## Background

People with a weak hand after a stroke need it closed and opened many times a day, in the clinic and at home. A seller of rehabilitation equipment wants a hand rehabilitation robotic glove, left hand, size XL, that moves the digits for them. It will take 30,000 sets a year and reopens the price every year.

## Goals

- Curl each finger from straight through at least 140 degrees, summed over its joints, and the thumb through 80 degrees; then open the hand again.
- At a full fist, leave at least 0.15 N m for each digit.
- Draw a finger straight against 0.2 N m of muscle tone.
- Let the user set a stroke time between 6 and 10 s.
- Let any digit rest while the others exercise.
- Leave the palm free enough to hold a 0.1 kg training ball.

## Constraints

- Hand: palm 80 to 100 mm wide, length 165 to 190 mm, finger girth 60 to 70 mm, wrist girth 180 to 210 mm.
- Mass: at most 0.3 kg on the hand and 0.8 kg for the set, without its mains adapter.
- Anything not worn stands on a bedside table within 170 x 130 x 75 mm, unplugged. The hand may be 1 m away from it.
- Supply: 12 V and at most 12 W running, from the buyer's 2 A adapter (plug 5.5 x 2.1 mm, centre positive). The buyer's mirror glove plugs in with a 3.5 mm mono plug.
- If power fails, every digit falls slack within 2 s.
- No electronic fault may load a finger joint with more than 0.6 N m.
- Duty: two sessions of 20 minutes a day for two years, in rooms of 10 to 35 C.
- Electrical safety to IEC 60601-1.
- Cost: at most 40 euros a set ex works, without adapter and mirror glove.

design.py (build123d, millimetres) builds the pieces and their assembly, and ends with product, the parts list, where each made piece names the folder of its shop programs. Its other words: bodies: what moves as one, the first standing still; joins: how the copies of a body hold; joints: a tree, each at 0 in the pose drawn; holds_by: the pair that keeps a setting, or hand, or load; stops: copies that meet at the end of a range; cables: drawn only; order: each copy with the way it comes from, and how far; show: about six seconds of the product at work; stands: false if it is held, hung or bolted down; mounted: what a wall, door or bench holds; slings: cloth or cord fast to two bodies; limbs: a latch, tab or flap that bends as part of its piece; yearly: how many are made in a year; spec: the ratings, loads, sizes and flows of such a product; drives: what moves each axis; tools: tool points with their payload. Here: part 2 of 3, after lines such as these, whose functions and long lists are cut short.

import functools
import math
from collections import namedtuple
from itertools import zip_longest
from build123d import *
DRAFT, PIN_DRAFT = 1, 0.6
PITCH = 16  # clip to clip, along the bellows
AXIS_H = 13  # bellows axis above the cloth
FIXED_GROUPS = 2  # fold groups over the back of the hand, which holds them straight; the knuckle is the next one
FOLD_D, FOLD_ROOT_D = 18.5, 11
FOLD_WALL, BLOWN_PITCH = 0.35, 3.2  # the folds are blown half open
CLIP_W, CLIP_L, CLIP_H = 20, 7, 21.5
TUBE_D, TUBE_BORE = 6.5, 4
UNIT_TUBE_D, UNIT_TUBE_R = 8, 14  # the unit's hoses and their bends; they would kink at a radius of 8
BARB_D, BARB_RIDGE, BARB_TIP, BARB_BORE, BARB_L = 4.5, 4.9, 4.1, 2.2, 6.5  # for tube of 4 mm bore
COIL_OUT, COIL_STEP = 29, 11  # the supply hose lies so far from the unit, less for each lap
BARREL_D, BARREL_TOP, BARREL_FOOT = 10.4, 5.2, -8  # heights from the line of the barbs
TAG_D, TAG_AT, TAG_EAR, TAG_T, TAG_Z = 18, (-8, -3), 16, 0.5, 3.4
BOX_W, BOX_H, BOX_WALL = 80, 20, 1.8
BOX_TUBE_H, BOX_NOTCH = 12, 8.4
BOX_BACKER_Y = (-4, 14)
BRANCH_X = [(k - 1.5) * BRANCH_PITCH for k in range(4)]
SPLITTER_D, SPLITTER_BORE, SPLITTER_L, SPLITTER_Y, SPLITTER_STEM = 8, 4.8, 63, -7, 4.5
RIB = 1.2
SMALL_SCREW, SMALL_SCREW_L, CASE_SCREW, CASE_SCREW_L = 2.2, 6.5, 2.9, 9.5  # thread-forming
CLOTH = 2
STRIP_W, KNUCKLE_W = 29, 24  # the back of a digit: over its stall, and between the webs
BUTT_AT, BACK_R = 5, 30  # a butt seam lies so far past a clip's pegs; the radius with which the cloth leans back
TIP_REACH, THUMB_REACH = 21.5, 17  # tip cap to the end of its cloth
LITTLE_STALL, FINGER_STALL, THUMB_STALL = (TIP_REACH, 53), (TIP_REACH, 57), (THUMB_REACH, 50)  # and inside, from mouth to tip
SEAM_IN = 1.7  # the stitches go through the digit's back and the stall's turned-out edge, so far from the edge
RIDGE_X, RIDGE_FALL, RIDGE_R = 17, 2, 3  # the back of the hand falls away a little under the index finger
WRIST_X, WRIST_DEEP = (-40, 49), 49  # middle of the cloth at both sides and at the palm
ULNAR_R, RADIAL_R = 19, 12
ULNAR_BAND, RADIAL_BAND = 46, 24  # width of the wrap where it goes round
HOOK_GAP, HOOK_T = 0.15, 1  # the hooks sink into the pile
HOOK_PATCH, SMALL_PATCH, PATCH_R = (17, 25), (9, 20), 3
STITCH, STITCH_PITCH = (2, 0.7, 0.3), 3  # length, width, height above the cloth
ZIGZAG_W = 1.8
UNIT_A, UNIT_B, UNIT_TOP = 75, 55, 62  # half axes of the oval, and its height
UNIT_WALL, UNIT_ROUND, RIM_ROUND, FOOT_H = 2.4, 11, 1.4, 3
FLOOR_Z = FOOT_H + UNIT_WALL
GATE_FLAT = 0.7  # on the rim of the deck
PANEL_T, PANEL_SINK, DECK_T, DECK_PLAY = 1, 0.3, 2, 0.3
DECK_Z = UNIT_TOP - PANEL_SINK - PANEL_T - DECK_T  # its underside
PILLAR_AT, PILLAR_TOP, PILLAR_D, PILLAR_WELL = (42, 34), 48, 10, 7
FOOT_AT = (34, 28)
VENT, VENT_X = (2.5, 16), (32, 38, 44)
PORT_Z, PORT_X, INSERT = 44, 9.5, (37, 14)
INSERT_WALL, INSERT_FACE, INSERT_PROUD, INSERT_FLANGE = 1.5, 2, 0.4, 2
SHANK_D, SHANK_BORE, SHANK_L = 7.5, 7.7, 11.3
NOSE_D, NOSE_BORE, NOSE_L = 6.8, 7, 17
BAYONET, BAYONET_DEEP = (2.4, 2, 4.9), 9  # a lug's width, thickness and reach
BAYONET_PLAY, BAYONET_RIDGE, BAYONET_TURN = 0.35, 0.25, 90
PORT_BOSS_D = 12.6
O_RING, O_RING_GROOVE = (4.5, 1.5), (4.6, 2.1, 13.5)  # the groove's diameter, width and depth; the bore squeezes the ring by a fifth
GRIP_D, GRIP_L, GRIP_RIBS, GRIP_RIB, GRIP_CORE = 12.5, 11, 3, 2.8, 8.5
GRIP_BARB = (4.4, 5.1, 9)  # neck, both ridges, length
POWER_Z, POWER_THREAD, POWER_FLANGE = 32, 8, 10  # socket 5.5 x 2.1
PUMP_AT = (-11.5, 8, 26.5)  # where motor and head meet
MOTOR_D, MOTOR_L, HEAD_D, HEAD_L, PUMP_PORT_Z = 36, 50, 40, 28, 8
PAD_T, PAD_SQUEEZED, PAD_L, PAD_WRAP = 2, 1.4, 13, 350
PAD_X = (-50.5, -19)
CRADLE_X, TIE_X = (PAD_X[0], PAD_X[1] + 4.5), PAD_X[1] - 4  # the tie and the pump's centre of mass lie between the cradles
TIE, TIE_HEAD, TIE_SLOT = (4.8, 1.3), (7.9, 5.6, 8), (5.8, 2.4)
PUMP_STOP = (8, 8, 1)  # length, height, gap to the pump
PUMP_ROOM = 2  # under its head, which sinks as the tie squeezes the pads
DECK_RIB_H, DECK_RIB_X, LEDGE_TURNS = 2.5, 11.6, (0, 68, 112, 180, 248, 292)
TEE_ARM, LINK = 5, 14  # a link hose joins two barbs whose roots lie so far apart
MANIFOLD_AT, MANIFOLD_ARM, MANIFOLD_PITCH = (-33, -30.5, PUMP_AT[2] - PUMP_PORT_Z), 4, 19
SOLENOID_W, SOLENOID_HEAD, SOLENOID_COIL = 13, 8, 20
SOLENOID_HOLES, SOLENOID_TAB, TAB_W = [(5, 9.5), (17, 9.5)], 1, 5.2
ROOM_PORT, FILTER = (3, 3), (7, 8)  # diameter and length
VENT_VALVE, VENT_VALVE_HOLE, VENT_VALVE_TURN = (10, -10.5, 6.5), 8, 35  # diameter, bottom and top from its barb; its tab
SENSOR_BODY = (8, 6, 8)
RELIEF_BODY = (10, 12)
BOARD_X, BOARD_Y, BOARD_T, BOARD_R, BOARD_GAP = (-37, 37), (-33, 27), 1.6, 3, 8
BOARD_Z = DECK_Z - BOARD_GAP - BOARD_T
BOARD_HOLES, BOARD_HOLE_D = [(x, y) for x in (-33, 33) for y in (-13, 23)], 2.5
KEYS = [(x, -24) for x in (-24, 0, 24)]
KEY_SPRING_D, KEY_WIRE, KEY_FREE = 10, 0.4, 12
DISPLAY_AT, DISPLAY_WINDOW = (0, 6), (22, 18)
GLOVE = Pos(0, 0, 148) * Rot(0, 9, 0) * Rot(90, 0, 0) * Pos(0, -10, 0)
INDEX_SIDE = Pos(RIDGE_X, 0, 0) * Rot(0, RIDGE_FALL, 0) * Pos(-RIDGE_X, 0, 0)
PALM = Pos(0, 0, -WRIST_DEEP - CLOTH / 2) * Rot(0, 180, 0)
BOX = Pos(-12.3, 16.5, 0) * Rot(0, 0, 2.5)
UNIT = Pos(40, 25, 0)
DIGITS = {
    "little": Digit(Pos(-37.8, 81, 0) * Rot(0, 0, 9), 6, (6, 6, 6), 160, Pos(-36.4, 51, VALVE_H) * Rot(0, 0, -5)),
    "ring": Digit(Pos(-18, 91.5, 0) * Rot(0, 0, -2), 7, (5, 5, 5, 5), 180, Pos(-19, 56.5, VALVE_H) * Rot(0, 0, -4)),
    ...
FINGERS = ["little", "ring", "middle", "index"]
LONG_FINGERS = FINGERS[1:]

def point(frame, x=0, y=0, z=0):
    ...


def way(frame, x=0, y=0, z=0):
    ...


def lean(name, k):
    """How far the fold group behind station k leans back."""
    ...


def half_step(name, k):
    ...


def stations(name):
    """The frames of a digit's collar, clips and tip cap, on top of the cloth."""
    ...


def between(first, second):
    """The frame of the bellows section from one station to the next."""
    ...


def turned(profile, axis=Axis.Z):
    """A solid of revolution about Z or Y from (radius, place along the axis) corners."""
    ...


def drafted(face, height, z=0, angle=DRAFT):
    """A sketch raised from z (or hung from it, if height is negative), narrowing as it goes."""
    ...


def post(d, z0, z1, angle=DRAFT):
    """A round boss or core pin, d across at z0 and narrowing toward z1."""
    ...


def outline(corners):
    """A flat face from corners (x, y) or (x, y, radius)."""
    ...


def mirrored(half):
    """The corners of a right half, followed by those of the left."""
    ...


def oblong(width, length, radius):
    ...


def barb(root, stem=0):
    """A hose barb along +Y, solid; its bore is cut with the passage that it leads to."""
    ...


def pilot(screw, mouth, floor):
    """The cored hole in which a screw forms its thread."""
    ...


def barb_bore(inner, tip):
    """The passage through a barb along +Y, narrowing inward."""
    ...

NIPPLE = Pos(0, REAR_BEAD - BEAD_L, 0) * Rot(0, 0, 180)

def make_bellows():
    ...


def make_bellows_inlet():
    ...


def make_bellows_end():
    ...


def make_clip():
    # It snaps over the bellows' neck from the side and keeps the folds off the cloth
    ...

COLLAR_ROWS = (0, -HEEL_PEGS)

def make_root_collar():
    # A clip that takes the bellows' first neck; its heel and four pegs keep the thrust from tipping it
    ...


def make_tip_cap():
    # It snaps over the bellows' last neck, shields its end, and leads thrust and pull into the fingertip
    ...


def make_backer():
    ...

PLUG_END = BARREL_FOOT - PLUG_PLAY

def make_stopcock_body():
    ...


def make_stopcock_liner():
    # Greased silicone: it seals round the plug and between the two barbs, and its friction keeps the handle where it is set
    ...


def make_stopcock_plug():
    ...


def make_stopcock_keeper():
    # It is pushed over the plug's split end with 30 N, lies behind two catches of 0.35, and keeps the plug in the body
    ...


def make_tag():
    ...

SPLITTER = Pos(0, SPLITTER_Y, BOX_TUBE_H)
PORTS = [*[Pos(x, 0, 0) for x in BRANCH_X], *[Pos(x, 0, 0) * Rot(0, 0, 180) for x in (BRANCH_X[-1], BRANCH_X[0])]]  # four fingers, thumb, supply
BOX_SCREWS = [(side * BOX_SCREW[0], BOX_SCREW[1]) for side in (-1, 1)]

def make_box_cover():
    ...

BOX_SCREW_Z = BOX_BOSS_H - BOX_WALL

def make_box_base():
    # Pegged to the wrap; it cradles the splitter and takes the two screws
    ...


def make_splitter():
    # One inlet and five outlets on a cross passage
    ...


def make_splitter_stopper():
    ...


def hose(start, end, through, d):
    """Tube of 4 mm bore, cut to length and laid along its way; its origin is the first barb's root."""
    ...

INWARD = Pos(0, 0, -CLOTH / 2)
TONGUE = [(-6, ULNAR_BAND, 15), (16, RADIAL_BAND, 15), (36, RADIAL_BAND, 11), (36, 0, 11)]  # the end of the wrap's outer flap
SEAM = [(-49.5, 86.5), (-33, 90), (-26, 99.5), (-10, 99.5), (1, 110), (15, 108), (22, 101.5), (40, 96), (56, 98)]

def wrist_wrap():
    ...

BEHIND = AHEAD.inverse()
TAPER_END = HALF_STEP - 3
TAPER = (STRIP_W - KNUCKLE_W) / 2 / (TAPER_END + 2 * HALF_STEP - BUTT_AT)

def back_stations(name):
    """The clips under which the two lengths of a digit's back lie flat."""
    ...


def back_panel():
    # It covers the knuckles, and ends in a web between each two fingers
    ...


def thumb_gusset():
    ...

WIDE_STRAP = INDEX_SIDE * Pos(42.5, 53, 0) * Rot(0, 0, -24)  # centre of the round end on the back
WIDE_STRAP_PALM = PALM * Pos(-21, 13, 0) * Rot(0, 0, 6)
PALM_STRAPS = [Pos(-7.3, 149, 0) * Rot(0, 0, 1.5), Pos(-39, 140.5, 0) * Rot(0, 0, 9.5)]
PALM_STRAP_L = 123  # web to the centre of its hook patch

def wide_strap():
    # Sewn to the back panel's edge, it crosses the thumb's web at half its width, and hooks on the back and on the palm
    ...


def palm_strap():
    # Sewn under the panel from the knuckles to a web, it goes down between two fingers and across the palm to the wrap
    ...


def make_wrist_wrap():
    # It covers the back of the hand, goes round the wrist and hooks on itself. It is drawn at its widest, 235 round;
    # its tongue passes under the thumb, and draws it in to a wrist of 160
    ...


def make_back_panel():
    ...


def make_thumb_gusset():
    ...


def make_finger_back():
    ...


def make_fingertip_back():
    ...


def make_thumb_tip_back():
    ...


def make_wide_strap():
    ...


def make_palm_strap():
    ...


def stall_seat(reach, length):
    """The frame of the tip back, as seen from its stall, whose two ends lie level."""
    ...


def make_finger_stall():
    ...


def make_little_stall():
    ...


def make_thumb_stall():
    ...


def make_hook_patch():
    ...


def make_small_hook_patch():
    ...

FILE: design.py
def stitching(line):
    """A row of lock stitches along a line on the cloth; it goes through all layers, and is drawn on the face only."""
    length, width, height = STITCH
    count = round(line.length / STITCH_PITCH)
    with BuildPart() as part:
        with BuildSketch(Plane.XY.offset(-height)):
            for k in range(count):
                heading = line % ((k + 0.5) / count)
                with Locations(line @ ((k + 0.5) / count)):
                    Rectangle(length, width, rotation=math.degrees(math.atan2(heading.Y, heading.X)))
        extrude(amount=2 * height)
        with BuildSketch(Plane.XY.offset(-height)):
            trace(line.edges(), width / 2)
        extrude(amount=height / 2)
    return part.part


def make_box_stitch():
    return stitching(outline(oblong(*HOOK_PATCH, PATCH_R + 1)).face().outer_wire())


def make_small_box_stitch():
    return stitching(outline(oblong(SMALL_PATCH[0] - 2, SMALL_PATCH[1] - 2, PATCH_R - 1)).face().outer_wire())


def zigzag(line):
    """A seam that stretches with its cloth, along a line; it goes through the cloth and into what lies under it."""
    _, width, height = STITCH
    count = 2 * round(line.length / STITCH_PITCH)
    left, right = ([line @ (k / count) + (line % (k / count)).cross(Vector(0, 0, (-1) ** k * ZIGZAG_W / 2 + side * width / 2))
                    for k in range(count + 1)] for side in (1, -1))
    with BuildPart() as part:
        with BuildSketch(Plane.XY.offset(height)):
            with BuildLine():
                Polyline(*left, *right[::-1], close=True)
            make_face()
        extrude(amount=CLOTH + 2 * height, dir=(0, 0, -1))
    return part.part


def row(start, end):
    return Wire([Edge.make_line(start, end)])


SEAM_X, SEAM_L = STRIP_W / 2 - SEAM_IN, PITCH - 0.2  # an edge seam is drawn from hinge to hinge


def tip_seam(reach):
    centre = reach - STRIP_W / 2
    with BuildLine() as line:
        Line((SEAM_X, -SEAM_L / 2), (SEAM_X, centre))
        ThreePointArc((SEAM_X, centre), (0, centre + SEAM_X), (-SEAM_X, centre))
        Line((-SEAM_X, centre), (-SEAM_X, -SEAM_L / 2))
    return zigzag(line.wire())


def make_tip_stitch():
    return tip_seam(TIP_REACH)


def make_thumb_stitch():
    return tip_seam(THUMB_REACH)


def make_side_stitch():
    return zigzag(row((0, -SEAM_L / 2), (0, SEAM_L / 2)))


def make_butt_stitch():
    return zigzag(row((-CLIP_W / 2, 0), (CLIP_W / 2, 0)))


def make_panel_stitch():
    return zigzag(Wire(FilletPolyline(*[spot for spot in SEAM if spot[0] < RIDGE_X], radius=5, mode=Mode.PRIVATE).edges()))


# Each web is overlocked; the first two seams also tack the palm straps
WEBS = [("ring", Pos(-7.5, 150.5)), ("ring", Pos(-38.8, 141) * Rot(0, 0, -8)), ("index", INDEX_SIDE * Pos(26.5, 145.5) * Rot(0, 0, -9))]
HEM_IN = 3  # from the wrap's edge


def make_web_stitch():
    return zigzag(row((-3.5, 0), (3.5, 0)))


def make_cuff_stitch():
    return stitching(row((RIDGE_X + 2 * STITCH_PITCH + 1, HEM_IN), (WRIST_X[1] - RADIAL_R - 1, HEM_IN)))


def make_hem_stitch():
    """Round the edge of the wrap's outer flap, as seen from the palm."""
    flat = WRIST_X[0] + ULNAR_R + 2
    with BuildSketch() as flap:
        add(outline([(-x, *rest) for x, *rest in [(flat - HEM_IN, ULNAR_BAND), *TONGUE, (flat - HEM_IN, 0)]]))
        offset(amount=-HEM_IN)
    return stitching(Wire(flap.edges().sort_by(Axis.X)[:-1]))


# ---------------------------------------------------------------- table unit
LEAN = math.tan(math.radians(DRAFT))
PILLARS = [(sx * PILLAR_AT[0], sy * PILLAR_AT[1]) for sx in (-1, 1) for sy in (-1, 1)]
FEET = [(sx * FOOT_AT[0], sy * FOOT_AT[1]) for sx in (-1, 1) for sy in (-1, 1)]
CASE_SCREW_Z = PILLAR_TOP - UNIT_WALL
MANIFOLD, PUMP = Pos(*MANIFOLD_AT), Pos(*PUMP_AT)
MANIFOLD_Y = (MANIFOLD_PITCH / 2, -MANIFOLD_PITCH / 2)
SOLENOIDS = [MANIFOLD * Pos(MANIFOLD_ARM + LINK, y, 0) for y in MANIFOLD_Y]  # closes the hand, opens it
VENT_VALVE_PLACE = MANIFOLD * Pos(-MANIFOLD_ARM - LINK, MANIFOLD_Y[0], 0)
TAB_Z = -SOLENOID_W / 2
VENT_TAB = Pos(-VENT_VALVE[0] / 2, 0, 0) * Rot(0, 0, VENT_VALVE_TURN)
SOLENOID_SCREWS = [*[place * Pos(*hole, TAB_Z + SOLENOID_TAB) for place in SOLENOIDS for hole in SOLENOID_HOLES],
                   *[VENT_VALVE_PLACE * VENT_TAB * Pos(0, side * VENT_VALVE_HOLE, TAB_Z + SOLENOID_TAB) for side in (-1, 1)]]
TIE_R = MOTOR_D / 2 + PAD_SQUEEZED


def wall_y(z):
    return UNIT_B - (UNIT_TOP - z) * LEAN


FRONT = Pos(0, -wall_y(PORT_Z) - INSERT_PROUD, PORT_Z) * Rot(90, 0, 0)  # the insert's face; z points out
REAR = Pos(0, wall_y(POWER_Z) - 0.6, POWER_Z) * Rot(-90, 0, 0)  # the seat of the power socket
POWER_WALL, POWER_PAD = 2.6, (19, 10, 9)


def oval(inset, z0):
    """The unit's tub from z0 up, so far inside its skin, with the rounded lower edge."""
    with BuildPart(mode=Mode.PRIVATE) as part:
        for z in (z0, UNIT_TOP):
            with BuildSketch(Plane.XY.offset(z)):
                less = inset + (UNIT_TOP - z) * LEAN
                Ellipse(UNIT_A - less, UNIT_B - less)
        loft()
        fillet(part.edges().group_by(Axis.Z)[0], UNIT_ROUND - inset)
    return part.part


def insert_face(more):
    with BuildSketch(mode=Mode.PRIVATE) as sketch:
        SlotOverall(INSERT[0] + 2 * more, INSERT[1] + 2 * more)
    return sketch.sketch


def port_cores():
    """The openings for the port insert and for the power socket, each along its own z."""
    front = drafted(insert_face(0.25), -7, 0, PIN_DRAFT)
    rear = turned([(0, -POWER_WALL), (POWER_THREAD / 2 + 0.15, -POWER_WALL), (POWER_THREAD / 2 + 0.15, 0), (POWER_FLANGE / 2 + 0.3, 0),
                   (POWER_FLANGE / 2 + 0.4, 2), (0, 2)])
    return FRONT * front, REAR * rear


def pump_seat():
    return PUMP * Rot(0, 90, 0) * post(MOTOR_D + 2 * PAD_SQUEEZED, -MOTOR_L, 0, 0)


def ledge(turn):
    """A rib up the wall, on which the deck's rim lands when a hand leans on it."""
    a, b, cos, sin = UNIT_A - UNIT_WALL, UNIT_B - UNIT_WALL, math.cos(math.radians(turn)), math.sin(math.radians(turn))
    rib = drafted(outline(oblong(7.6, 2, 0.65)), DECK_Z - DECK_RIB_H - DECK_PLAY - FOOT_H, FOOT_H, 0.55)
    return Pos(a * cos, b * sin, 0) * Rot(0, 0, math.degrees(math.atan2(a * sin, b * cos))) * rib


def pump_stops():
    """Two fins that catch the pump at its ends in a knock."""
    length, height, gap = PUMP_STOP
    fin = drafted(outline(oblong(length, RIB + 0.4, 0.5)), height + UNIT_WALL, FOOT_H, PIN_DRAFT)
    return [Pos(PUMP_AT[0] + x, PUMP_AT[1], 0) * fin for x in (HEAD_L + gap + length / 2, -MOTOR_L - gap - length / 2)]


def shell_room():
    """The inside of the tub with a trough under the pump's head, less its ledges, the pump's stops and the pad for the power socket's nut."""
    width, deep, above = POWER_PAD
    foot = point(REAR, z=-POWER_WALL).Y - (POWER_Z - POWER_THREAD / 2) * math.tan(math.radians(PIN_DRAFT))
    pad = Pos(0, foot + deep / 2, 0) * drafted(outline(oblong(width, deep, 0.5)), POWER_Z + above, 0, PIN_DRAFT)
    trough = PUMP * Rot(0, 90, 0) * post(HEAD_D + 2 * PUMP_ROOM, -PUMP_STOP[2], HEAD_L, 0)
    return (oval(UNIT_WALL, FLOOR_Z) + trough).cut(pad, *map(ledge, LEDGE_TURNS), *pump_stops())


def pillar_cores():
    """The wells through which the case screws reach the deck, from below."""
    well = [post(PILLAR_WELL, FOOT_H - 1, CASE_SCREW_Z, PIN_DRAFT), post(CASE_SCREW + 0.5, CASE_SCREW_Z, PILLAR_TOP, 0)]
    return [Pos(*spot) * step for spot in PILLARS for step in well]


def make_unit_shell():
    with BuildPart() as part:
        add(oval(0, FOOT_H))
        fillet(part.edges().group_by(Axis.Z)[-1], RIM_ROUND)
        add(shell_room(), mode=Mode.SUBTRACT)
        with Locations(*PILLARS):
            add(post(PILLAR_D, FLOOR_Z, PILLAR_TOP, PIN_DRAFT))
        add(pillar_cores(), mode=Mode.SUBTRACT)
        rib = drafted(outline(oblong(RIB + 0.4, MOTOR_D - 4, 0.5)), 12, FLOOR_Z, PIN_DRAFT)
        add([Pos(x, PUMP_AT[1], 0) * rib - pump_seat() for x in CRADLE_X])
        for screw in SOLENOID_SCREWS:
            x, y, z = screw.position
            with Locations((x, y)):
                add(post(2.2 * SMALL_SCREW + 0.2, FLOOR_Z - 0.5, z - SOLENOID_TAB))
                add(pilot(SMALL_SCREW, z - SOLENOID_TAB, z - SMALL_SCREW_L - 0.6), mode=Mode.SUBTRACT)
        with BuildSketch(Plane.XY.offset(FOOT_H)):
            with Locations(*[(x, PUMP_AT[1]) for x in VENT_X]):
                SlotOverall(VENT[1], VENT[0], rotation=90)  # the pump breathes here
            with Locations(*[(TIE_X, PUMP_AT[1] + side * (TIE_R + TIE_SLOT[1] / 2)) for side in (-1, 1)]):
                RectangleRounded(*TIE_SLOT, 0.4)  # the pump's tie goes round the floor between these two
        extrude(amount=UNIT_WALL, mode=Mode.SUBTRACT)
        add(list(port_cores()), mode=Mode.SUBTRACT)
    return part.part


DECK_A, DECK_B = UNIT_A - UNIT_WALL - DECK_PLAY, UNIT_B - UNIT_WALL - DECK_PLAY


def make_unit_deck():
    # Drawn from its underside; it carries the board, and nothing stands before the board's sockets
    with BuildPart() as part:
        with BuildSketch():
            Ellipse(DECK_A, DECK_B)
            split(bisect_by=Plane.XZ.offset(GATE_FLAT - DECK_B))
        extrude(amount=DECK_T)
        with BuildSketch():
            Ellipse(DECK_A - 1.5, DECK_B - 1.5)
            Ellipse(DECK_A - 1.5 - RIB, DECK_B - 1.5 - RIB, mode=Mode.SUBTRACT)
            with Locations((-DECK_RIB_X, 0), (DECK_RIB_X, 0)):
                Rectangle(RIB, 2 * (DECK_B - 1.5 - RIB / 2) * math.sqrt(1 - (DECK_RIB_X / DECK_A) ** 2))
            with Locations(*KEYS):
                Circle(KEY_SPRING_D / 2 + 0.4 + RIB)
                Circle(KEY_SPRING_D / 2 + 0.4, mode=Mode.SUBTRACT)
        extrude(amount=-DECK_RIB_H)
        with Locations(*PILLARS):
            add(post(2.2 * CASE_SCREW, 0, PILLAR_TOP - DECK_Z))
            add(pilot(CASE_SCREW, PILLAR_TOP - DECK_Z, -0.5), mode=Mode.SUBTRACT)
        with Locations(*BOARD_HOLES):
            add(post(2.2 * SMALL_SCREW + 0.2, 0, -BOARD_GAP))
            add(pilot(SMALL_SCREW, -BOARD_GAP, -0.5), mode=Mode.SUBTRACT)
        with BuildSketch():
            with Locations(DISPLAY_AT):
                RectangleRounded(*DISPLAY_WINDOW, 1.5)
        extrude(amount=DECK_T, mode=Mode.SUBTRACT)
    return part.part


def make_top_panel():
    # Smoked film, which the display shines through; the key symbols are printed on its back
    with BuildPart() as part:
        with BuildSketch():
            Ellipse(DECK_A, DECK_B)
        extrude(amount=PANEL_T)
    return part.part


INSERT_DEEP = 6.5
AIR_DEEP = NOSE_L + 0.5
AIR_FLOOR = AIR_DEEP + INSERT_WALL
INSERT_BARB = Pos(PORT_X, 0) * Rot(-90, 0, 0)
BAYONET_FLOOR = BAYONET_DEEP + BAYONET[1] + 0.2


def port_holes():
    """The holes that are cored from the face: for the mirror socket, for the connector, and the two ways in for its lugs."""
    width, _, reach = BAYONET
    shank, nose = SHANK_BORE / 2, NOSE_BORE / 2
    bore = turned([(0, 0), (shank + 0.5, 0), (shank + 0.11, -0.4), (shank, -SHANK_L - 0.4), (nose + 0.02, -SHANK_L - 1.4), (nose - 0.02, -AIR_DEEP),
                   (0, -AIR_DEEP)])
    ways = drafted(outline(oblong(2 * reach + 0.6, width + 0.6, 0.4)), -BAYONET_FLOOR, 0, PIN_DRAFT)
    return [Pos(-PORT_X, 0) * post(JACK_NECK + 0.2, 0, -INSERT_FACE, 0), Pos(PORT_X, 0) * (bore + ways)]


def bayonet_windows():
    """The two windows in which the lugs turn, over a ridge and up to a stop."""
    stop, roof, out = BAYONET[0] / 2 + 0.15, BAYONET_PLAY - BAYONET_DEEP, PORT_BOSS_D / 2 + 1
    ridge = [(-stop, roof), (-stop - 0.2, roof - BAYONET_RIDGE), (-stop - 0.6, roof - BAYONET_RIDGE), (-stop - 1.2, roof)]
    face = outline([*ridge, (-out, roof), (-out, -BAYONET_FLOOR), (stop, -BAYONET_FLOOR), (stop, roof)])
    return [Pos(PORT_X, 0) * Rot(0, 0, turn) * (Plane.XZ * drafted(face, -out, 0, -PIN_DRAFT)) for turn in (0, 180)]


def make_port_insert():
    boss, neck = PORT_BOSS_D / 2, NOSE_BORE / 2 + INSERT_WALL
    with BuildPart() as part:
        add(drafted(insert_face(INSERT_FLANGE), INSERT_DEEP, -INSERT_DEEP))
        add(FRONT.inverse() * oval(UNIT_WALL + 0.03, FLOOR_Z), mode=Mode.INTERSECT)  # the flange follows the wall
        add(drafted(insert_face(0.1), INSERT_DEEP, -INSERT_DEEP))
        fillet(part.edges().group_by(Axis.Z)[-1], 0.8)
        add(drafted(insert_face(-INSERT_WALL), INSERT_DEEP - INSERT_FACE, -INSERT_DEEP), mode=Mode.SUBTRACT)
        with Locations((PORT_X, 0)):
            add(turned([(0, -INSERT_FACE), (boss + 0.1, -INSERT_FACE), (boss - 0.01, -BAYONET_FLOOR - 1.2), (neck, -BAYONET_FLOOR - 2.5),
                        (neck, 0.3 - AIR_FLOOR), (BARB_D / 2, -AIR_FLOOR), (0, -AIR_FLOOR)]))
        add([*port_holes(), *bayonet_windows()], mode=Mode.SUBTRACT)
        with Locations(INSERT_BARB):
            add(barb(AIR_FLOOR))
            add(barb_bore(AIR_DEEP, AIR_FLOOR + BARB_L), mode=Mode.SUBTRACT)
    return part.part


def connector_cores():
    """The passage through the connector, from its nose and from its barb."""
    return [post(BARB_BORE + 0.2, end, 0, PIN_DRAFT) for end in (-NOSE_L, GRIP_L + GRIP_BARB[2])]


def make_hose_connector():
    # It is pushed home and given a quarter turn. The O-ring's friction keeps it there, and pressure draws its lugs in behind their ridges
    groove_d, groove_l, groove_deep = O_RING_GROOVE
    neck_d, ridge_d, barb_l = GRIP_BARB
    width, thick, reach = BAYONET
    nose, rim, core, step = NOSE_D / 2, GRIP_D / 2, GRIP_CORE / 2, (GRIP_L - GRIP_RIB) / (GRIP_RIBS - 1)
    plug = [(0, -NOSE_L), (nose - 0.5, -NOSE_L), (nose, 0.5 - NOSE_L), (nose, -groove_deep - groove_l), (groove_d / 2, -groove_deep - groove_l),
            (groove_d / 2, -groove_deep), (nose, -groove_deep), (nose, -SHANK_L - 0.5), (SHANK_D / 2, -SHANK_L), (SHANK_D / 2, 0)]
    rib = [(core, 0), (rim - 0.6, 0.1), (rim, 0.7), (rim, GRIP_RIB - 0.7), (rim - 0.6, GRIP_RIB - 0.1), (core, GRIP_RIB)]
    ridges = [(neck_d / 2, 0), (neck_d / 2, barb_l - 6.7), (ridge_d / 2, barb_l - 6.5), (neck_d / 2, barb_l - 3.8), (neck_d / 2, barb_l - 3.2),
              (ridge_d / 2, barb_l - 3), (BARB_TIP / 2, barb_l), (0, barb_l)]
    with BuildPart() as part:
        add(turned([*plug, *[(r, z + k * step) for k in range(GRIP_RIBS) for r, z in rib], *[(r, z + GRIP_L) for r, z in ridges]]))
        with BuildSketch(Plane.XY.offset(-BAYONET_DEEP)):
            Circle(reach)
            Rectangle(width, 3 * reach, mode=Mode.INTERSECT)
        extrude(amount=-thick)
        add(connector_cores(), mode=Mode.SUBTRACT)
    return part.part


def pad_blank():
    """Length of the foam strip that goes round the motor."""
    return math.radians(PAD_WRAP) * (MOTOR_D + PAD_T) / 2


def make_pump_pad():
    # The cradles and the tie squeeze it round the motor by 30 percent or more; between the two pads the motor is bare, to cool
    with BuildPart() as part:
        with BuildSketch(Plane.XZ):
            with Locations((MOTOR_D / 2, 0)):
                Rectangle(PAD_T, PAD_L, align=(Align.MIN, Align.CENTER))
        revolve(axis=Axis.Z, revolution_arc=PAD_WRAP)
    return part.part


def make_control_board():
    with BuildPart() as part:
        with BuildSketch():
            add(outline([(BOARD_X[i], BOARD_Y[j], BOARD_R) for i, j in ((0, 0), (1, 0), (1, 1), (0, 1))]))
            with Locations(*BOARD_HOLES):
                Circle(BOARD_HOLE_D / 2, mode=Mode.SUBTRACT)
        extrude(amount=BOARD_T)
    return part.part


def make_key_spring():
    # It carries a touch key's field from the board up to the deck
    with BuildPart() as part:
        with BuildSketch():
            Circle(KEY_SPRING_D / 2)
            Circle(KEY_SPRING_D / 2 - KEY_WIRE, mode=Mode.SUBTRACT)
        extrude(amount=BOARD_GAP)
    return part.part


# ---------------------------------------------------------------- bought parts
PUMP_PORTS = [Pos(HEAD_L, 0, side * PUMP_PORT_Z) * Rot(0, 0, -90) for side in (-1, 1)]  # outlet, inlet
PUMP_TAGS = [(-MOTOR_L - 1.5, side * 6, 12) for side in (-1, 1)]
SOLENOID_L = SOLENOID_HEAD + SOLENOID_COIL
SOLENOID_PORTS = [Pos(SOLENOID_L, 0, 0) * Rot(0, 0, -90), Rot(0, 0, 90)]  # to the pump, to the manifold
SOLENOID_ROOM = Pos(SOLENOID_HEAD / 2, 0, SOLENOID_W / 2)
SOLENOID_TAGS = [(SOLENOID_L - 3, side * 2.5, SOLENOID_W / 2 + 1) for side in (-1, 1)]
TEE_PORTS = [Rot(0, 0, turn) * Pos(0, TEE_ARM, 0) for turn in (-90, 90, 180)]  # right, left, front
# To the two solenoid valves; up to the port and the sensor; to the vent valve
MANIFOLD_PORTS = [Pos(0, y, 0) * turn * Pos(0, MANIFOLD_ARM, 0)
                  for turn, spots in ((Rot(0, 0, -90), MANIFOLD_Y), (Rot(0, 0, 90) * Rot(90, 0, 0), MANIFOLD_Y), (Rot(0, 0, 90), MANIFOLD_Y[:1]))
                  for y in spots]
VENT_TAGS = [(-VENT_VALVE[0] / 2, side * 1.5, VENT_VALVE[2] + 1) for side in (-1, 1)]
SENSOR_TAGS = [(x, -SENSOR_BODY[1] + 1, SENSOR_BODY[2] / 2 + 1) for x in (-2, 0, 2)]
JACK_NECK, JACK_NECK_L, JACK_BORE, JACK_BODY, JACK_NUT = 6, 4.5, 3.6, (10.5, 9, 10), (8, 1.8)  # socket for a 3.5 mm plug
JACK_TAGS = [(x, 0, -JACK_BODY[2] - 1.75) for x in (-3.6, 3.6)]
POWER_TAGS = [(x, 0, -11) for x in (-2.2, 2.2)]
POWER_NUT, POWER_FACE = (13, 4), 2
PLUG_GRIP, PLUG_RELIEF = (9.5, 19), 7.5


def make_pump():
    with BuildPart() as part:
        with Locations(Rot(0, 90, 0)):
            add([post(MOTOR_D, 0, -MOTOR_L, 0), post(HEAD_D, 0, HEAD_L, 0)])
        fillet(part.edges().filter_by(GeomType.CIRCLE).group_by(Axis.X)[0] + part.edges().filter_by(GeomType.CIRCLE).group_by(Axis.X)[-1],
               2)
        with Locations(Rot(0, 90, 0)):
            add(post(12, -MOTOR_L, -MOTOR_L - 3, 0))  # rear bush
            for seam in (0.55, 0.8):  # crankcase, diaphragm plate, valve head
                add(turned([(HEAD_D / 2 - 0.5, seam * HEAD_L), (HEAD_D / 2, seam * HEAD_L - 0.4), (HEAD_D / 2, seam * HEAD_L + 0.4)]),
                    mode=Mode.SUBTRACT)
        with Locations(*PUMP_TAGS):
            Box(3, 2.8, 0.5)
        with Locations(*PUMP_PORTS):
            add(barb(0))
            add(barb_bore(-4, BARB_L), mode=Mode.SUBTRACT)
        with Locations((HEAD_L - 4, 0, 0)):
            Cylinder(BARB_BORE / 2, 2 * PUMP_PORT_Z + BARB_BORE, mode=Mode.SUBTRACT)  # the way through its valves
    return part.part


def make_solenoid_valve():
    """Its origin is the root of the barb on its head; the way from the pump leads through its coil."""
    with BuildPart() as part:
        Box(SOLENOID_L, SOLENOID_W, SOLENOID_W, align=(Align.MIN, Align.CENTER, Align.CENTER))
        with Locations((SOLENOID_L - SOLENOID_COIL / 2, 0, 0)):
            Box(SOLENOID_COIL - 3, SOLENOID_W, SOLENOID_W - 2 * SOLENOID_TAB, mode=Mode.SUBTRACT)
            Cylinder(SOLENOID_W / 2 - 1.5, SOLENOID_COIL, rotation=(0, 90, 0))
        with BuildSketch(Plane.XY.offset(TAB_Z)):
            for x, y in SOLENOID_HOLES:
                with Locations((x, y / 2)):
                    SlotCenterToCenter(y, TAB_W, rotation=90)
            with Locations(*SOLENOID_HOLES):
                Circle(SMALL_SCREW / 2 + 0.2, mode=Mode.SUBTRACT)
        extrude(amount=SOLENOID_TAB)
        with Locations(SOLENOID_ROOM):
            add(post(ROOM_PORT[0], 0, ROOM_PORT[1], 0))
        with Locations(*SOLENOID_TAGS):
            Box(0.8, 0.8, 2)
        with Locations(*SOLENOID_PORTS):
            add(barb(0))
            add(barb_bore(-SOLENOID_L / 2, BARB_L), mode=Mode.SUBTRACT)
    return part.part


def make_air_filter():
    # All the room air that pump and glove take in for a stroke comes through one of these two
    d, length = FILTER
    with BuildPart() as part:
        add(turned([(ROOM_PORT[0] / 2, 0), (d / 2, 0), (d / 2, length - 1), (d / 2 - 1, length), (0, length), (0, length - 2),
                    (ROOM_PORT[0] / 2, length - 2)]))
    return part.part

def make_tee():
    with BuildPart() as part:
        Cylinder(TUBE_D / 2, 2 * TEE_ARM, rotation=(0, 90, 0))
        with Locations(*TEE_PORTS):
            add(barb(0, TEE_ARM - 1))
            add(barb_bore(-TEE_ARM, BARB_L), mode=Mode.SUBTRACT)
    return part.part


def make_manifold():
    with BuildPart() as part:
        Cylinder(TUBE_D / 2, MANIFOLD_PITCH + TUBE_D, rotation=(90, 0, 0))
        with Locations(*MANIFOLD_PORTS):
            add(barb(0, MANIFOLD_ARM - 1))
            add(barb_bore(-MANIFOLD_ARM + 1, BARB_L), mode=Mode.SUBTRACT)
        Cylinder(TUBE_BORE / 2 - 0.4, MANIFOLD_PITCH + TUBE_BORE, rotation=(90, 0, 0), mode=Mode.SUBTRACT)
    return part.part


def make_vent_valve():
    """Its origin is the root of its barb."""
    d, bottom, top = VENT_VALVE
    with BuildPart() as part:
        with Locations(VENT_TAB):
            add(post(d, bottom, top, 0))
        with BuildSketch(Plane.XY.offset(TAB_Z)), Locations(VENT_TAB):
            SlotCenterToCenter(2 * VENT_VALVE_HOLE, TAB_W, rotation=90)
            with Locations((0, -VENT_VALVE_HOLE), (0, VENT_VALVE_HOLE)):
                Circle(SMALL_SCREW / 2 + 0.2, mode=Mode.SUBTRACT)
        extrude(amount=SOLENOID_TAB)
        with Locations(*VENT_TAGS):
            Box(0.8, 0.8, 2)
        with Locations(Rot(0, 0, -90)):
            add(barb(0, 1))
            add(barb_bore(-3, BARB_L), mode=Mode.SUBTRACT)
    return part.part


def make_relief_valve():
    d, length = RELIEF_BODY
    with BuildPart() as part:
        add(turned([(0, 0), (d / 2 - 1, 0), (d / 2, -1), (d / 2, 2 - length), (d / 2 - 1.5, 2 - length), (d / 2 - 1.5, -length), (0, -length)],
                   Axis.Y))
        add(barb(0))
        add(barb_bore(-3, BARB_L), mode=Mode.SUBTRACT)
    return part.part


def make_pressure_sensor():
    with BuildPart() as part:
        Box(*SENSOR_BODY, align=(Align.CENTER, Align.MAX, Align.CENTER))
        with Locations(*SENSOR_TAGS):
            Box(0.6, 0.6, 2)
        add(barb(0))
        add(barb_bore(-2, BARB_L), mode=Mode.SUBTRACT)
    return part.part


def make_pump_tie():
    """Drawn tight over the motor's pad and under the floor; its origin lies on the motor's axis."""
    width, thick = TIE
    with BuildPart() as part:
        with BuildSketch(Plane.YZ):
            for more, mode in ((thick, Mode.ADD), (0, Mode.SUBTRACT)):
                radius, under = TIE_R + more, FOOT_H - PUMP_AT[2] - more
                add(outline(mirrored([(radius, under, 0.1 + more), (radius, radius, radius - 0.05)])), mode=mode)
        extrude(amount=width / 2, both=True)
        with Locations((0, TIE_R + thick / 2, 0)):
            Box(*TIE_HEAD, align=(Align.CENTER, Align.MIN, Align.CENTER))
    return part.part


def make_mirror_socket():
    with BuildPart() as part:
        Box(*JACK_BODY, align=(Align.CENTER, Align.CENTER, Align.MAX))
        chamfer(part.edges().filter_by(Axis.Z), 1.6)
        add(post(JACK_NECK, 0, JACK_NECK_L, 0))
        add(post(JACK_BORE, JACK_NECK_L, 0.5 - JACK_BODY[2], 0), mode=Mode.SUBTRACT)
        with Locations(*JACK_TAGS):
            Box(0.3, 1.2, 3.5)
    return part.part


def make_power_socket():
    with BuildPart() as part:
        add([post(POWER_FLANGE, 0, POWER_FACE, 0), post(POWER_THREAD, 0, -8, 0), post(6.5, -8, -13, 0)])
        add(post(5.7, POWER_FACE, -7, 0), mode=Mode.SUBTRACT)
        add(post(2, -7, 1, 0))
    return part.part


def cord_plug(pin, grip_d, grip_l):
    """A moulded plug: the pin points to -z, and the grip ends in a ribbed bend relief."""
    pin_d, pin_l = pin
    relief = [spot for k in range(3) for spot in ((3 - 0.4 * k, grip_l + 2.5 * k), (3 - 0.4 * k, grip_l + 2.5 * k + 1.7),
                                                  (2.2 - 0.3 * k, grip_l + 2.5 * k + 1.7), (2.2 - 0.3 * k, grip_l + 2.5 * k + 2.5))]
    with BuildPart() as part:
        add(turned([(0, 0), (grip_d / 2 - 0.6, 0), (grip_d / 2, 1.5), (grip_d / 2, 0.6 * grip_l), (grip_d / 2 - 1, grip_l), *relief,
                    (0, grip_l + PLUG_RELIEF)]))
        add(post(pin_d, 0, -pin_l, 0))
    return part.part


def make_mirror_plug():
    return cord_plug((3.5, 13.5), *PLUG_GRIP)


def make_power_plug():
    with BuildPart() as part:
        add(cord_plug((5.5, 8.5), *PLUG_GRIP))
        add(post(2.1, -8.5, 0, 0), mode=Mode.SUBTRACT)
    return part.part


def nut(thread, flats, thick):
    with BuildPart() as part:
        with BuildSketch():
            RegularPolygon(flats / 2, 6, major_radius=False)
            Circle(thread / 2, mode=Mode.SUBTRACT)
        extrude(amount=thick)
    return part.part


def make_mirror_nut():
    return nut(JACK_NECK, *JACK_NUT)


def make_power_nut():
    return nut(POWER_THREAD, *POWER_NUT)


def tapping_screw(d, length):
    head, high = 1.9 * d, 0.83 * d
    with BuildPart() as part:
        add(turned([(0, -length), (0.1 * d, -length), (d / 2, 0.8 * d - length), (d / 2, 0), (head / 2, 0), (head / 2, 0.58 * high),
                    (0.33 * head, high), (0, high)]))
        with Locations((0, 0, high)):
            Box(d, 0.22 * d, high, mode=Mode.SUBTRACT)
            Box(0.22 * d, d, high, mode=Mode.SUBTRACT)
    return part.part


def make_small_screw():
    return tapping_screw(SMALL_SCREW, SMALL_SCREW_L)


def make_case_screw():
    return tapping_screw(CASE_SCREW, CASE_SCREW_L)


def make_foot():
    with BuildPart() as part:
        add(turned([(0, 0), (5, 0), (4.2, -FOOT_H), (0, -FOOT_H)]))
    return part.part


def make_o_ring():
    bore, cord = O_RING
    with BuildPart() as part:
        Torus((bore + cord) / 2, cord / 2)
    return part.part


# ---------------------------------------------------------------- where everything lies
UP, OVER = Pos(0, 0, AXIS_H), Rot(0, 180, 0)
ABOUT = Rot(0, 0, 180)
WRIST = GLOVE * BOX
CONNECTOR = UNIT * FRONT * Pos(PORT_X, 0, 0)
MIRROR = UNIT * FRONT * Pos(-PORT_X, 0, 0)
MIRROR_PLUG, POWER_PLUG = MIRROR * Pos(0, 0, JACK_NECK_L - INSERT_FACE), UNIT * REAR * Pos(0, 0, POWER_FACE)
OUTLETS = [WRIST * SPLITTER * port * Pos(0, SPLITTER_STEM, 0) for port in PORTS]
VALVES = {name: GLOVE * digit.valve for name, digit in DIGITS.items()}
FRAMES = {name: [GLOVE * frame for frame in stations(name)] for name in DIGITS}
FREE = {name: range(FIXED_GROUPS + 1, digit.groups + 1) for name, digit in DIGITS.items()}

STATIONS = [(name, k) for name, digit in DIGITS.items() for k in range(digit.groups + 1)]
SECTIONS = [(name, k) for name, k in STATIONS if k]
TIPS = [(name, digit.groups) for name, digit in DIGITS.items()]
CLIPS = [spot for spot in SECTIONS if spot not in TIPS]
PEG_ROWS = [(name, k, y) for name, k in STATIONS for y in ((0,) if k else COLLAR_ROWS)]
SECTION_PLACES = {(name, k): between(*FRAMES[name][k - 1:k + 1]) for name, k in SECTIONS}
GROUPS = {k: [spot for spot in CLIPS if spot[1] == k] for k in range(1, 7)}  # the bellows' groups short of their ends, by their place
BACKS, TIP_BACKS = ([(name, back_stations(name)[n]) for name in DIGITS] for n in (0, 1))
TIP_BACK_PLACES = {name: FRAMES[name][k] for name, k in TIP_BACKS}
BUTTS = [(name, k - 1) for name, k in BACKS + TIP_BACKS]
SIDE_SEAMS = [(name, k, side) for name, first in BACKS for k in range(first, DIGITS[name].groups) for side in (-1, 1)]
PATCHES = [WIDE_STRAP * Pos(0, 6, 0), WIDE_STRAP_PALM, PALM * Pos(-19, RADIAL_BAND / 2, -CLOTH - HOOK_GAP) * Rot(0, 0, 90)]
SMALL_PATCHES = [place * PALM * Pos(0, -PALM_STRAP_L, 0) for place in PALM_STRAPS]
UNDER_STRAP, OVER_STRAP = Pos(0, 0, HOOK_GAP - HOOK_T), Pos(0, 0, HOOK_GAP + CLOTH)
RELIEF_TEE = PUMP * Pos(HEAD_L + LINK + TEE_ARM, 0, -PUMP_PORT_Z)
FACING = Pos(0, LINK, 0) * ABOUT  # the barb at the other end of a link hose
RELIEF_VALVE, SENSOR = RELIEF_TEE * TEE_PORTS[0] * FACING, MANIFOLD * MANIFOLD_PORTS[3] * FACING
# Each link hose: the barb that it starts on, and the two copies that it joins
LINKS = [*[(MANIFOLD * MANIFOLD_PORTS[n], "Manifold-1", other)
           for n, other in ((0, "Solenoid valve-1"), (1, "Solenoid valve-2"), (3, "Pressure sensor-1"), (4, "Vent valve-1"))],
         (RELIEF_TEE * TEE_PORTS[1], "Tee-1", "Air pump-1"), (RELIEF_TEE * TEE_PORTS[0], "Tee-1", "Relief valve-1")]


def side_seam(name, k, side):
    """Where an edge seam lies; the first one of a digit follows the taper of its cloth."""
    slope = TAPER if (name, k) in BACKS else 0
    return FRAMES[name][k] * Pos(side * (SEAM_X - slope * TAPER_END), 0, 0) * Rot(0, 0, -side * math.degrees(math.atan(slope)))


def on(frame, *spots):
    return [point(frame, *spot) for spot in spots]


def coil(turn):
    """Where the spare length of the supply hose lies round the unit."""
    out = COIL_OUT + COIL_STEP * turn / 360
    return (UNIT_A + out) * math.cos(math.radians(turn)), (UNIT_B + out) * math.sin(math.radians(turn)), TUBE_D / 2 + 0.3


def hose_ways():
    """Each tube's first barb, its last barb, the spots between them and its outer diameter."""
    ways = {}
    for k, name in enumerate(DIGITS):
        rear, front = (VALVES[name] * turn * Pos(0, BARREL_D / 2, 0) for turn in (ABOUT, Pos()))
        if name in FINGERS:
            through = on(WRIST, (BRANCH_X[k] + 0.3, 16 if k else 14, BOX_TUBE_H))
        else:
            through = on(WRIST, (BRANCH_X[-1], -24, BOX_TUBE_H)) + on(GLOVE, (22, -26, 12), (41, -35, 10), (56.5, -22, 7))
        ways[f"{name.capitalize()} feed tube"] = (OUTLETS[k], rear, through, TUBE_D)
        ways[f"{name.capitalize()} tube"] = (front, SECTION_PLACES[name, 1] * NIPPLE, [], TUBE_D)
    ways["Supply hose"] = (OUTLETS[5], CONNECTOR * Rot(90, 0, 0) * Pos(0, GRIP_L, 0),
                           on(WRIST, (BRANCH_X[0], -26, BOX_TUBE_H)) + on(GLOVE, (-36, -35, 12), (-38, -70, 11))
                           + on(UNIT, (-104, -32, 42), (-109, -17, 16), (-109, 7, TUBE_D / 2 + 2.5),
                                *[coil(turn) for turn in range(150, -361, -30)],
                                (87, -38, 8), (74, -78, 17), (46, -108, 28), (18, -104, 40), (PORT_X, -84, PORT_Z), (PORT_X, -77, PORT_Z)),
                           TUBE_D)
    pump, close, release = ([UNIT * place * port for port in ports]
                            for place, ports in ((PUMP, PUMP_PORTS), *((s, SOLENOID_PORTS) for s in SOLENOIDS)))
    manifold = [UNIT * MANIFOLD * port for port in MANIFOLD_PORTS]
    branch, port = UNIT * RELIEF_TEE * TEE_PORTS[2], CONNECTOR * Rot(-90, 0, 0) * Pos(0, AIR_FLOOR, 0)
    for name, start, end, reaches in (("Pressure hose", branch, close[0], [(branch.position - close[0].position).Y]),
                                      ("Suction hose", pump[1], release[0], [22.5, 19]),
                                      ("Port hose", manifold[2], port, [(port.position - manifold[2].position).Z, 23])):
        ways[name] = (start, end, [point(barb_root, y=reach) for barb_root, reach in zip((start, end), reaches)], UNIT_TUBE_D)
    ways["Link hose"] = (manifold[0], close[1], [], UNIT_TUBE_D)
    return ways


HOSES = hose_ways()

if __name__ == "__main__":
    folds, inlet, bellows_end = make_bellows(), make_bellows_inlet(), make_bellows_end()
    clip, collar, cap, backer, pad = make_clip(), make_root_collar(), make_tip_cap(), make_backer(), make_pump_pad()
    back, end_back, long_stall = make_finger_back(), make_fingertip_back(), make_finger_stall()
    strap, hooks, small_hooks = make_palm_strap(), make_hook_patch(), make_small_hook_patch()
    box_stitch, small_box_stitch, butt_stitch = make_box_stitch(), make_small_box_stitch(), make_butt_stitch()
    side_stitch, tip_stitch, web_stitch = make_side_stitch(), make_tip_stitch(), make_web_stitch()
    barrel, liner, plug, keeper = make_stopcock_body(), make_stopcock_liner(), make_stopcock_plug(), make_stopcock_keeper()
    stopper, solenoid, air_filter = make_splitter_stopper(), make_solenoid_valve(), make_air_filter()
    small_screw, case_screw, foot, spring = make_small_screw(), make_case_screw(), make_foot(), make_key_spring()
    tubes = {name: route[0] * hose(*route) for name, route in HOSES.items()}
    assembly = Compound(children=[
        GLOVE * wrist_wrap().drape.place * make_wrist_wrap(),  # Wrist wrap-1
        GLOVE * back_panel().drape.place * make_back_panel(),  # Back panel-1
        GLOVE * thumb_gusset().drape.place * make_thumb_gusset(),  # Thumb gusset-1
        GLOVE * wide_strap().drape.place * make_wide_strap(),  # Wide strap-1
        *[GLOVE * place * palm_strap().drape.place * strap for place in PALM_STRAPS],  # Palm strap
        *[GLOVE * place * UNDER_STRAP * hooks for place in PATCHES],  # Hook patch
        *[GLOVE * place * UNDER_STRAP * small_hooks for place in SMALL_PATCHES],  # Small hook patch
        *[GLOVE * place * OVER_STRAP * box_stitch for place in PATCHES[:2]],  # Box stitch
        *[GLOVE * place * OVER_STRAP * small_box_stitch for place in SMALL_PATCHES],  # Small box stitch
        *[GLOVE * place * web_stitch for _, place in WEBS],  # Web stitch
        GLOVE * make_panel_stitch(),  # Panel stitch-1
        GLOVE * INDEX_SIDE * make_cuff_stitch(),  # Cuff stitch-1
        GLOVE * PALM * make_hem_stitch(),  # Hem stitch-1
        *[FRAMES[name][k] * INWARD * back for name, k in BACKS],  # Finger back
        *[TIP_BACK_PLACES[name] * INWARD * end_back for name in FINGERS],  # Fingertip back
        TIP_BACK_PLACES["thumb"] * INWARD * make_thumb_tip_back(),  # Thumb tip back-1
        TIP_BACK_PLACES["little"] * stall_seat(*LITTLE_STALL).inverse() * make_little_stall(),  # Little stall-1
        *[TIP_BACK_PLACES[name] * stall_seat(*FINGER_STALL).inverse() * long_stall for name in LONG_FINGERS],  # Finger stall
        TIP_BACK_PLACES["thumb"] * stall_seat(*THUMB_STALL).inverse() * make_thumb_stall(),  # Thumb stall-1
        *[FRAMES[name][k + 1] * BEHIND * Pos(0, BUTT_AT, 0) * butt_stitch for name, k in BUTTS],  # Butt stitch
        *[side_seam(*spot) * side_stitch for spot in SIDE_SEAMS],  # Side stitch
        *[FRAMES[name][-1] * tip_stitch for name in FINGERS],  # Tip stitch
        FRAMES["thumb"][-1] * make_thumb_stitch(),  # Thumb stitch-1
        *[FRAMES[name][0] * collar for name in DIGITS],  # Root collar
        *[FRAMES[name][k] * clip for name, k in CLIPS],  # Clip
        *[FRAMES[name][k] * cap for name, k in TIPS],  # Tip cap
        *[FRAMES[name][k] * Pos(0, y, 0) * backer for name, k, y in PEG_ROWS],  # Backer
        *[WRIST * Pos(0, y, 0) * backer for y in BOX_BACKER_Y],  # Backer
        *[SECTION_PLACES[spot] * inlet for spot in GROUPS[1]],  # Bellows inlet
        *[SECTION_PLACES[spot] * folds for spot in GROUPS[2]],  # Bellows second group
        *[SECTION_PLACES[spot] * folds for spot in GROUPS[3]],  # Bellows third group
        *[SECTION_PLACES[spot] * folds for spot in GROUPS[4]],  # Bellows fourth group
        *[SECTION_PLACES[spot] * folds for spot in GROUPS[5]],  # Bellows fifth group
        *[SECTION_PLACES[spot] * folds for spot in GROUPS[6]],  # Bellows sixth group
        *[SECTION_PLACES[spot] * bellows_end for spot in TIPS],  # Bellows end
        *[place * barrel for place in VALVES.values()],  # Stopcock body
        *[place * liner for place in VALVES.values()],  # Stopcock liner
        *[place * plug for place in VALVES.values()],  # Stopcock plug
        *[place * Pos(0, 0, PLUG_END) * keeper for place in VALVES.values()],  # Stopcock keeper
        VALVES["thumb"] * Pos(0, 0, TAG_Z) * make_tag(),  # Tag-1
        WRIST * make_box_base(),  # Box base-1
        WRIST * make_box_cover(),  # Box cover-1
        WRIST * SPLITTER * make_splitter(),  # Splitter-1
        *[WRIST * SPLITTER * Rot(0, turn, 0) * Pos(0, 0, SPLITTER_L / 2) * stopper for turn in (90, -90)],  # Splitter stopper
        *[WRIST * Pos(*spot, BOX_SCREW_Z) * OVER * small_screw for spot in BOX_SCREWS],  # Small screw
        tubes["Little feed tube"],  # Little feed tube-1
        tubes["Ring feed tube"],  # Ring feed tube-1
        tubes["Middle feed tube"],  # Middle feed tube-1
        tubes["Index feed tube"],  # Index feed tube-1
        tubes["Thumb feed tube"],  # Thumb feed tube-1
        tubes["Little tube"],  # Little tube-1
        tubes["Ring tube"],  # Ring tube-1
        tubes["Middle tube"],  # Middle tube-1
        tubes["Index tube"],  # Index tube-1
        tubes["Thumb tube"],  # Thumb tube-1
        tubes["Supply hose"],  # Supply hose-1
        CONNECTOR * make_hose_connector(),  # Hose connector-1
        CONNECTOR * Pos(0, 0, -O_RING_GROOVE[2] - O_RING_GROOVE[1] / 2) * make_o_ring(),  # O-ring-1
        UNIT * make_unit_shell(),  # Unit shell-1
        UNIT * Pos(0, 0, DECK_Z) * make_unit_deck(),  # Unit deck-1
        UNIT * Pos(0, 0, DECK_Z + DECK_T) * make_top_panel(),  # Top panel-1
        UNIT * FRONT * make_port_insert(),  # Port insert-1
        MIRROR * Pos(0, 0, -INSERT_FACE) * make_mirror_socket(),  # Mirror socket-1
        MIRROR * make_mirror_nut(),  # Mirror socket nut-1
        MIRROR_PLUG * make_mirror_plug(),  # Mirror plug-1
        POWER_PLUG * make_power_plug(),  # Power plug-1
        UNIT * REAR * make_power_socket(),  # Power socket-1
        UNIT * REAR * Pos(0, 0, -POWER_WALL - POWER_NUT[1]) * make_power_nut(),  # Power socket nut-1
        UNIT * PUMP * make_pump(),  # Air pump-1
        *[UNIT * Pos(x, *PUMP_AT[1:]) * Rot(0, 90, 0) * Rot(0, 0, 90) * pad for x in PAD_X],  # Pump pad
        UNIT * Pos(TIE_X, *PUMP_AT[1:]) * make_pump_tie(),  # Pump tie-1
        *[UNIT * place * solenoid for place in SOLENOIDS],  # Solenoid valve
        *[UNIT * place * SOLENOID_ROOM * air_filter for place in SOLENOIDS],  # Air filter
        UNIT * VENT_VALVE_PLACE * make_vent_valve(),  # Vent valve-1
        *[UNIT * place * small_screw for place in SOLENOID_SCREWS],  # Small screw
        UNIT * MANIFOLD * make_manifold(),  # Manifold-1
        UNIT * RELIEF_TEE * make_tee(),  # Tee-1
        UNIT * RELIEF_VALVE * make_relief_valve(),  # Relief valve-1
        UNIT * SENSOR * make_pressure_sensor(),  # Pressure sensor-1
        tubes["Pressure hose"],  # Pressure hose-1
        tubes["Suction hose"],  # Suction hose-1
        tubes["Port hose"],  # Port hose-1
        *[UNIT * port * hose(*HOSES["Link hose"]) for port, *_ in LINKS],  # Link hose
        UNIT * Pos(0, 0, BOARD_Z) * make_control_board(),  # Control board-1
        *[UNIT * Pos(*spot, BOARD_Z + BOARD_T) * spring for spot in KEYS],  # Key spring
        *[UNIT * Pos(*spot, BOARD_Z) * OVER * small_screw for spot in BOARD_HOLES],  # Small screw
        *[UNIT * Pos(*spot, CASE_SCREW_Z) * OVER * case_screw for spot in PILLARS],  # Case screw
        *[UNIT * Pos(*spot, FOOT_H) * foot for spot in FEET],  # Foot
    ])


# ---------------------------------------------------------------- the product
def numbered(piece, spots):
    return {spot: f"{piece}-{n}" for n, spot in enumerate(spots, 1)}


def copies(piece, first, last):
    return [f"{piece}-{n}" for n in range(first, last + 1)]


HOLDER = numbered("Root collar", [(name, 0) for name in DIGITS]) | numbered("Clip", CLIPS) | numbered("Tip cap", TIPS)
BACKER_OF = numbered("Backer", PEG_ROWS)
BELLOWS_PARTS = ["Bellows inlet", *[f"Bellows {place} group" for place in ("second", "third", "fourth", "fifth", "sixth")], "Bellows end"]
BELLOWS_OF = {spot: copy for piece, spots in zip(BELLOWS_PARTS, [*GROUPS.values(), TIPS]) for spot, copy in numbered(piece, spots).items()}
BACK_OF = numbered("Finger back", BACKS) | numbered("Fingertip back", TIP_BACKS[:4]) | {TIP_BACKS[4]: "Thumb tip back-1"}
STALL_OF = {TIPS[0]: "Little stall-1"} | numbered("Finger stall", TIPS[1:4]) | {TIPS[4]: "Thumb stall-1"}
STITCH_OF = (numbered("Butt stitch", [(*spot, "butt") for spot in BUTTS]) | numbered("Side stitch", SIDE_SEAMS)
             | numbered("Tip stitch", TIPS[:4]) | {TIPS[4]: "Thumb stitch-1"}
             | numbered("Web stitch", [(name, FIXED_GROUPS + 1, f"web {n}") for n, (name, _) in enumerate(WEBS)]))
HINGES = [(name, k) for name in DIGITS for k in FREE[name]]
LIMBS = [spot for spot in HINGES if spot not in BACK_OF]  # hinges within one piece of cloth
BOX_BACKERS = copies("Backer", len(PEG_ROWS) + 1, len(PEG_ROWS) + 2)
BOX_SCREW_COPIES, SOLENOID_SCREW_COPIES, BOARD_SCREW_COPIES = copies("Small screw", 1, 2), copies("Small screw", 3, 8), copies("Small screw", 9, 12)


def bend(name, k):
    return f"{name} knuckle" if k == FIXED_GROUPS + 1 else f"{name} bend {k - FIXED_GROUPS}"


def link(name, k):
    return "hand" if k <= FIXED_GROUPS else bend(name, k) if (name, k) in LIMBS else f"{name} link {k - FIXED_GROUPS}"


def cloth_of(name, k):
    """The piece of cloth that a clip stands on."""
    if k > FIXED_GROUPS:
        return BACK_OF.get((name, k)) or BACK_OF.get((name, k - 1), "Back panel-1")
    return "Thumb gusset-1" if name == "thumb" else "Back panel-1" if k else "Wrist wrap-1"


def link_copies(name, k):
    """A link is one clip or cap with its cloth, and the fold group ahead of it."""
    own = [copy for table in (HOLDER, BACKER_OF, BACK_OF, STALL_OF, STITCH_OF) for spot, copy in table.items() if spot[:2] == (name, k)]
    return own if (name, k) in TIPS else [*own, BELLOWS_OF[name, k + 1]]


def travel(name, k):
    """One group's share of the digit's range, from its drawn-in pose."""
    return DIGITS[name].curl / len(FREE[name]) + lean(name, k)


def curled(share, names=DIGITS):
    return {bend(name, k): round(share * travel(name, k), 1) for name in names for k in FREE[name]}


def xyz(vector):
    return [round(value, 3) for value in vector]


def bending(name, k):
    frame = FRAMES[name][k] * Pos(0, -half_step(name, k), -CLOTH / 2)
    return {"name": bend(name, k), "at": xyz(frame.position), "axis": xyz(way(frame, x=-1)), "range": [0, travel(name, k)]}


def hinge(name, k):
    return bending(name, k) | {"type": "hinge", "on": link(name, k - 1), "moves": link(name, k), "flexes": BACK_OF[name, k]}


def limb(name, k):
    """The cloth beyond a hinge: the front half of a digit's back, or a long finger's share of the panel with its webs."""
    if (name, k - 1) in BACK_OF:
        piece, (left, right), root = BACK_OF[name, k - 1], (-STRIP_W, STRIP_W), half_step(name, k)
    else:
        middle, half, n = stations("middle")[k].position.X, KNUCKLE_W / 2 + 0.1, LONG_FINGERS.index(name)
        piece, (left, right) = "Back panel-1", (-BOX_W, middle - half, middle + half, BOX_W)[n:n + 2]
        root = point(stations(name)[k], y=-PITCH / 2).Y
    return bending(name, k) | {"of": piece, "box": [xyz((left, root, -5)), xyz((right, root + 3 * PITCH, 10))], "with": link_copies(name, k)}


def put(names, frame=Pos(), far=30, **local):
    """A step of the assembly: the copies come from that way of the frame."""
    return {"put": [names] if isinstance(names, str) else names, "from": xyz(way(frame, **local)), "travel": far}


def laid(*names):
    """Steps for soft tubes, straps and threads, which are led along their way."""
    return [{"put": [name], "in_place": "threaded"} for name in names]


def actuator_steps(name):
    """The bellows comes as one tube; collar, clips and cap are snapped on from the side."""
    return [{"put": [BELLOWS_OF[spot] for spot in SECTIONS if spot[0] == name]},
            *[put(HOLDER[name, k], frame, 25, x=-1) for k, frame in enumerate(FRAMES[name])]]


def stall_steps(name):
    """A digit's back is sewn on, and its backers are buttoned through it while the palm side is open; then comes the stall."""
    frames = FRAMES[name]
    return [*[put(BACK_OF[name, k], frames[k], 20, z=1) for k in back_stations(name)],
            *[put(copy, frames[k], 8, z=-1) for (digit, k, _), copy in BACKER_OF.items() if digit == name],
            put(STALL_OF[name, DIGITS[name].groups], TIP_BACK_PLACES[name], 20, z=-1),
            *laid(*[stitch for spot, stitch in STITCH_OF.items() if spot[0] == name])]


# The drive is sized on a hand, whose joints lie 9.2 under the cloth and 23.2 under the bellows' axis. At 120 kPa a bellows pushes with
# 18.6 N, 0.43 N m. At a full fist its folds take 0.10 of that and the stretched cloth 0.13, which leaves 0.2 N m for the finger.
# The folds are then strained by 23 percent, and by 25 at the relief valve's 140 kPa.
# Opening is weaker than closing: the same setting ends it at -30 to -70 kPa, which draws a straight finger back with 0.09 to 0.24 N m.
# A stroke from -70 to 120 kPa takes 280 ml of free air, 5 s at the pump's full speed. The controller slows the motor by pulse width:
# for strokes of up to 13 s, and when stopcocks are shut and there is less to fill.
WORKING_KPA, RELIEF_KPA, MOST_KPA, FASTEST_STROKE = 120, 130, 140, 5  # the relief valve opens at 130, and so holds 140
JOINT_DEEP, FOLD_TORQUE, CLOTH_PULL = 9.2, 0.1, 14
EFFECTIVE_D = (FOLD_D + FOLD_ROOT_D) / 2 - 2 * FOLD_WALL


def finger_torque(kpa):
    """What a fold group has left for the finger at a full fist, in N m."""
    thrust = math.pi / 4 * EFFECTIVE_D ** 2 * kpa / 1000
    return round((thrust * (AXIS_H + CLOTH / 2 + JOINT_DEEP) - CLOTH_PULL * JOINT_DEEP) / 1000 - FOLD_TORQUE, 2)


BLACK, WHITE, ORANGE = "black plastic", "white plastic", "#f58a1f plastic"
ORANGE_CLOTH, BLACK_CLOTH = "#f7922e fabric", "#141414 fabric"
MADE = {
    "Wrist wrap": ("foam", BLACK_CLOTH), "Thumb gusset": ("foam", BLACK_CLOTH),
    **{name: ("foam", ORANGE_CLOTH) for name in ("Back panel", "Wide strap", "Palm strap", "Finger back", "Fingertip back", "Thumb tip back")},
    **{name: ("fabric", ORANGE_CLOTH) for name in ("Finger stall", "Little stall", "Thumb stall")},
    "Hook patch": ("fabric", BLACK_CLOTH), "Small hook patch": ("fabric", BLACK_CLOTH),
    "Backer": ("acetal (POM)", BLACK),
    **{name: ("ABS", BLACK) for name in ("Root collar", "Clip", "Tip cap", "Box base", "Box cover", "Splitter", "Splitter stopper",
                                         "Unit deck", "Port insert")},
    "Stopcock liner": ("silicone", "white rubber"), "Tag": ("fabric", "white fabric"),
    **{name: ("acetal (POM)", WHITE) for name in ("Stopcock body", "Stopcock plug", "Stopcock keeper", "Hose connector")},
    "Unit shell": ("ABS", ORANGE), "Top panel": ("PC", "smoked black clear"), "Pump pad": ("foam", "dark grey foam"),
    "Control board": ("FR4", "black"), "Key spring": ("spring steel", "nickel"),
}
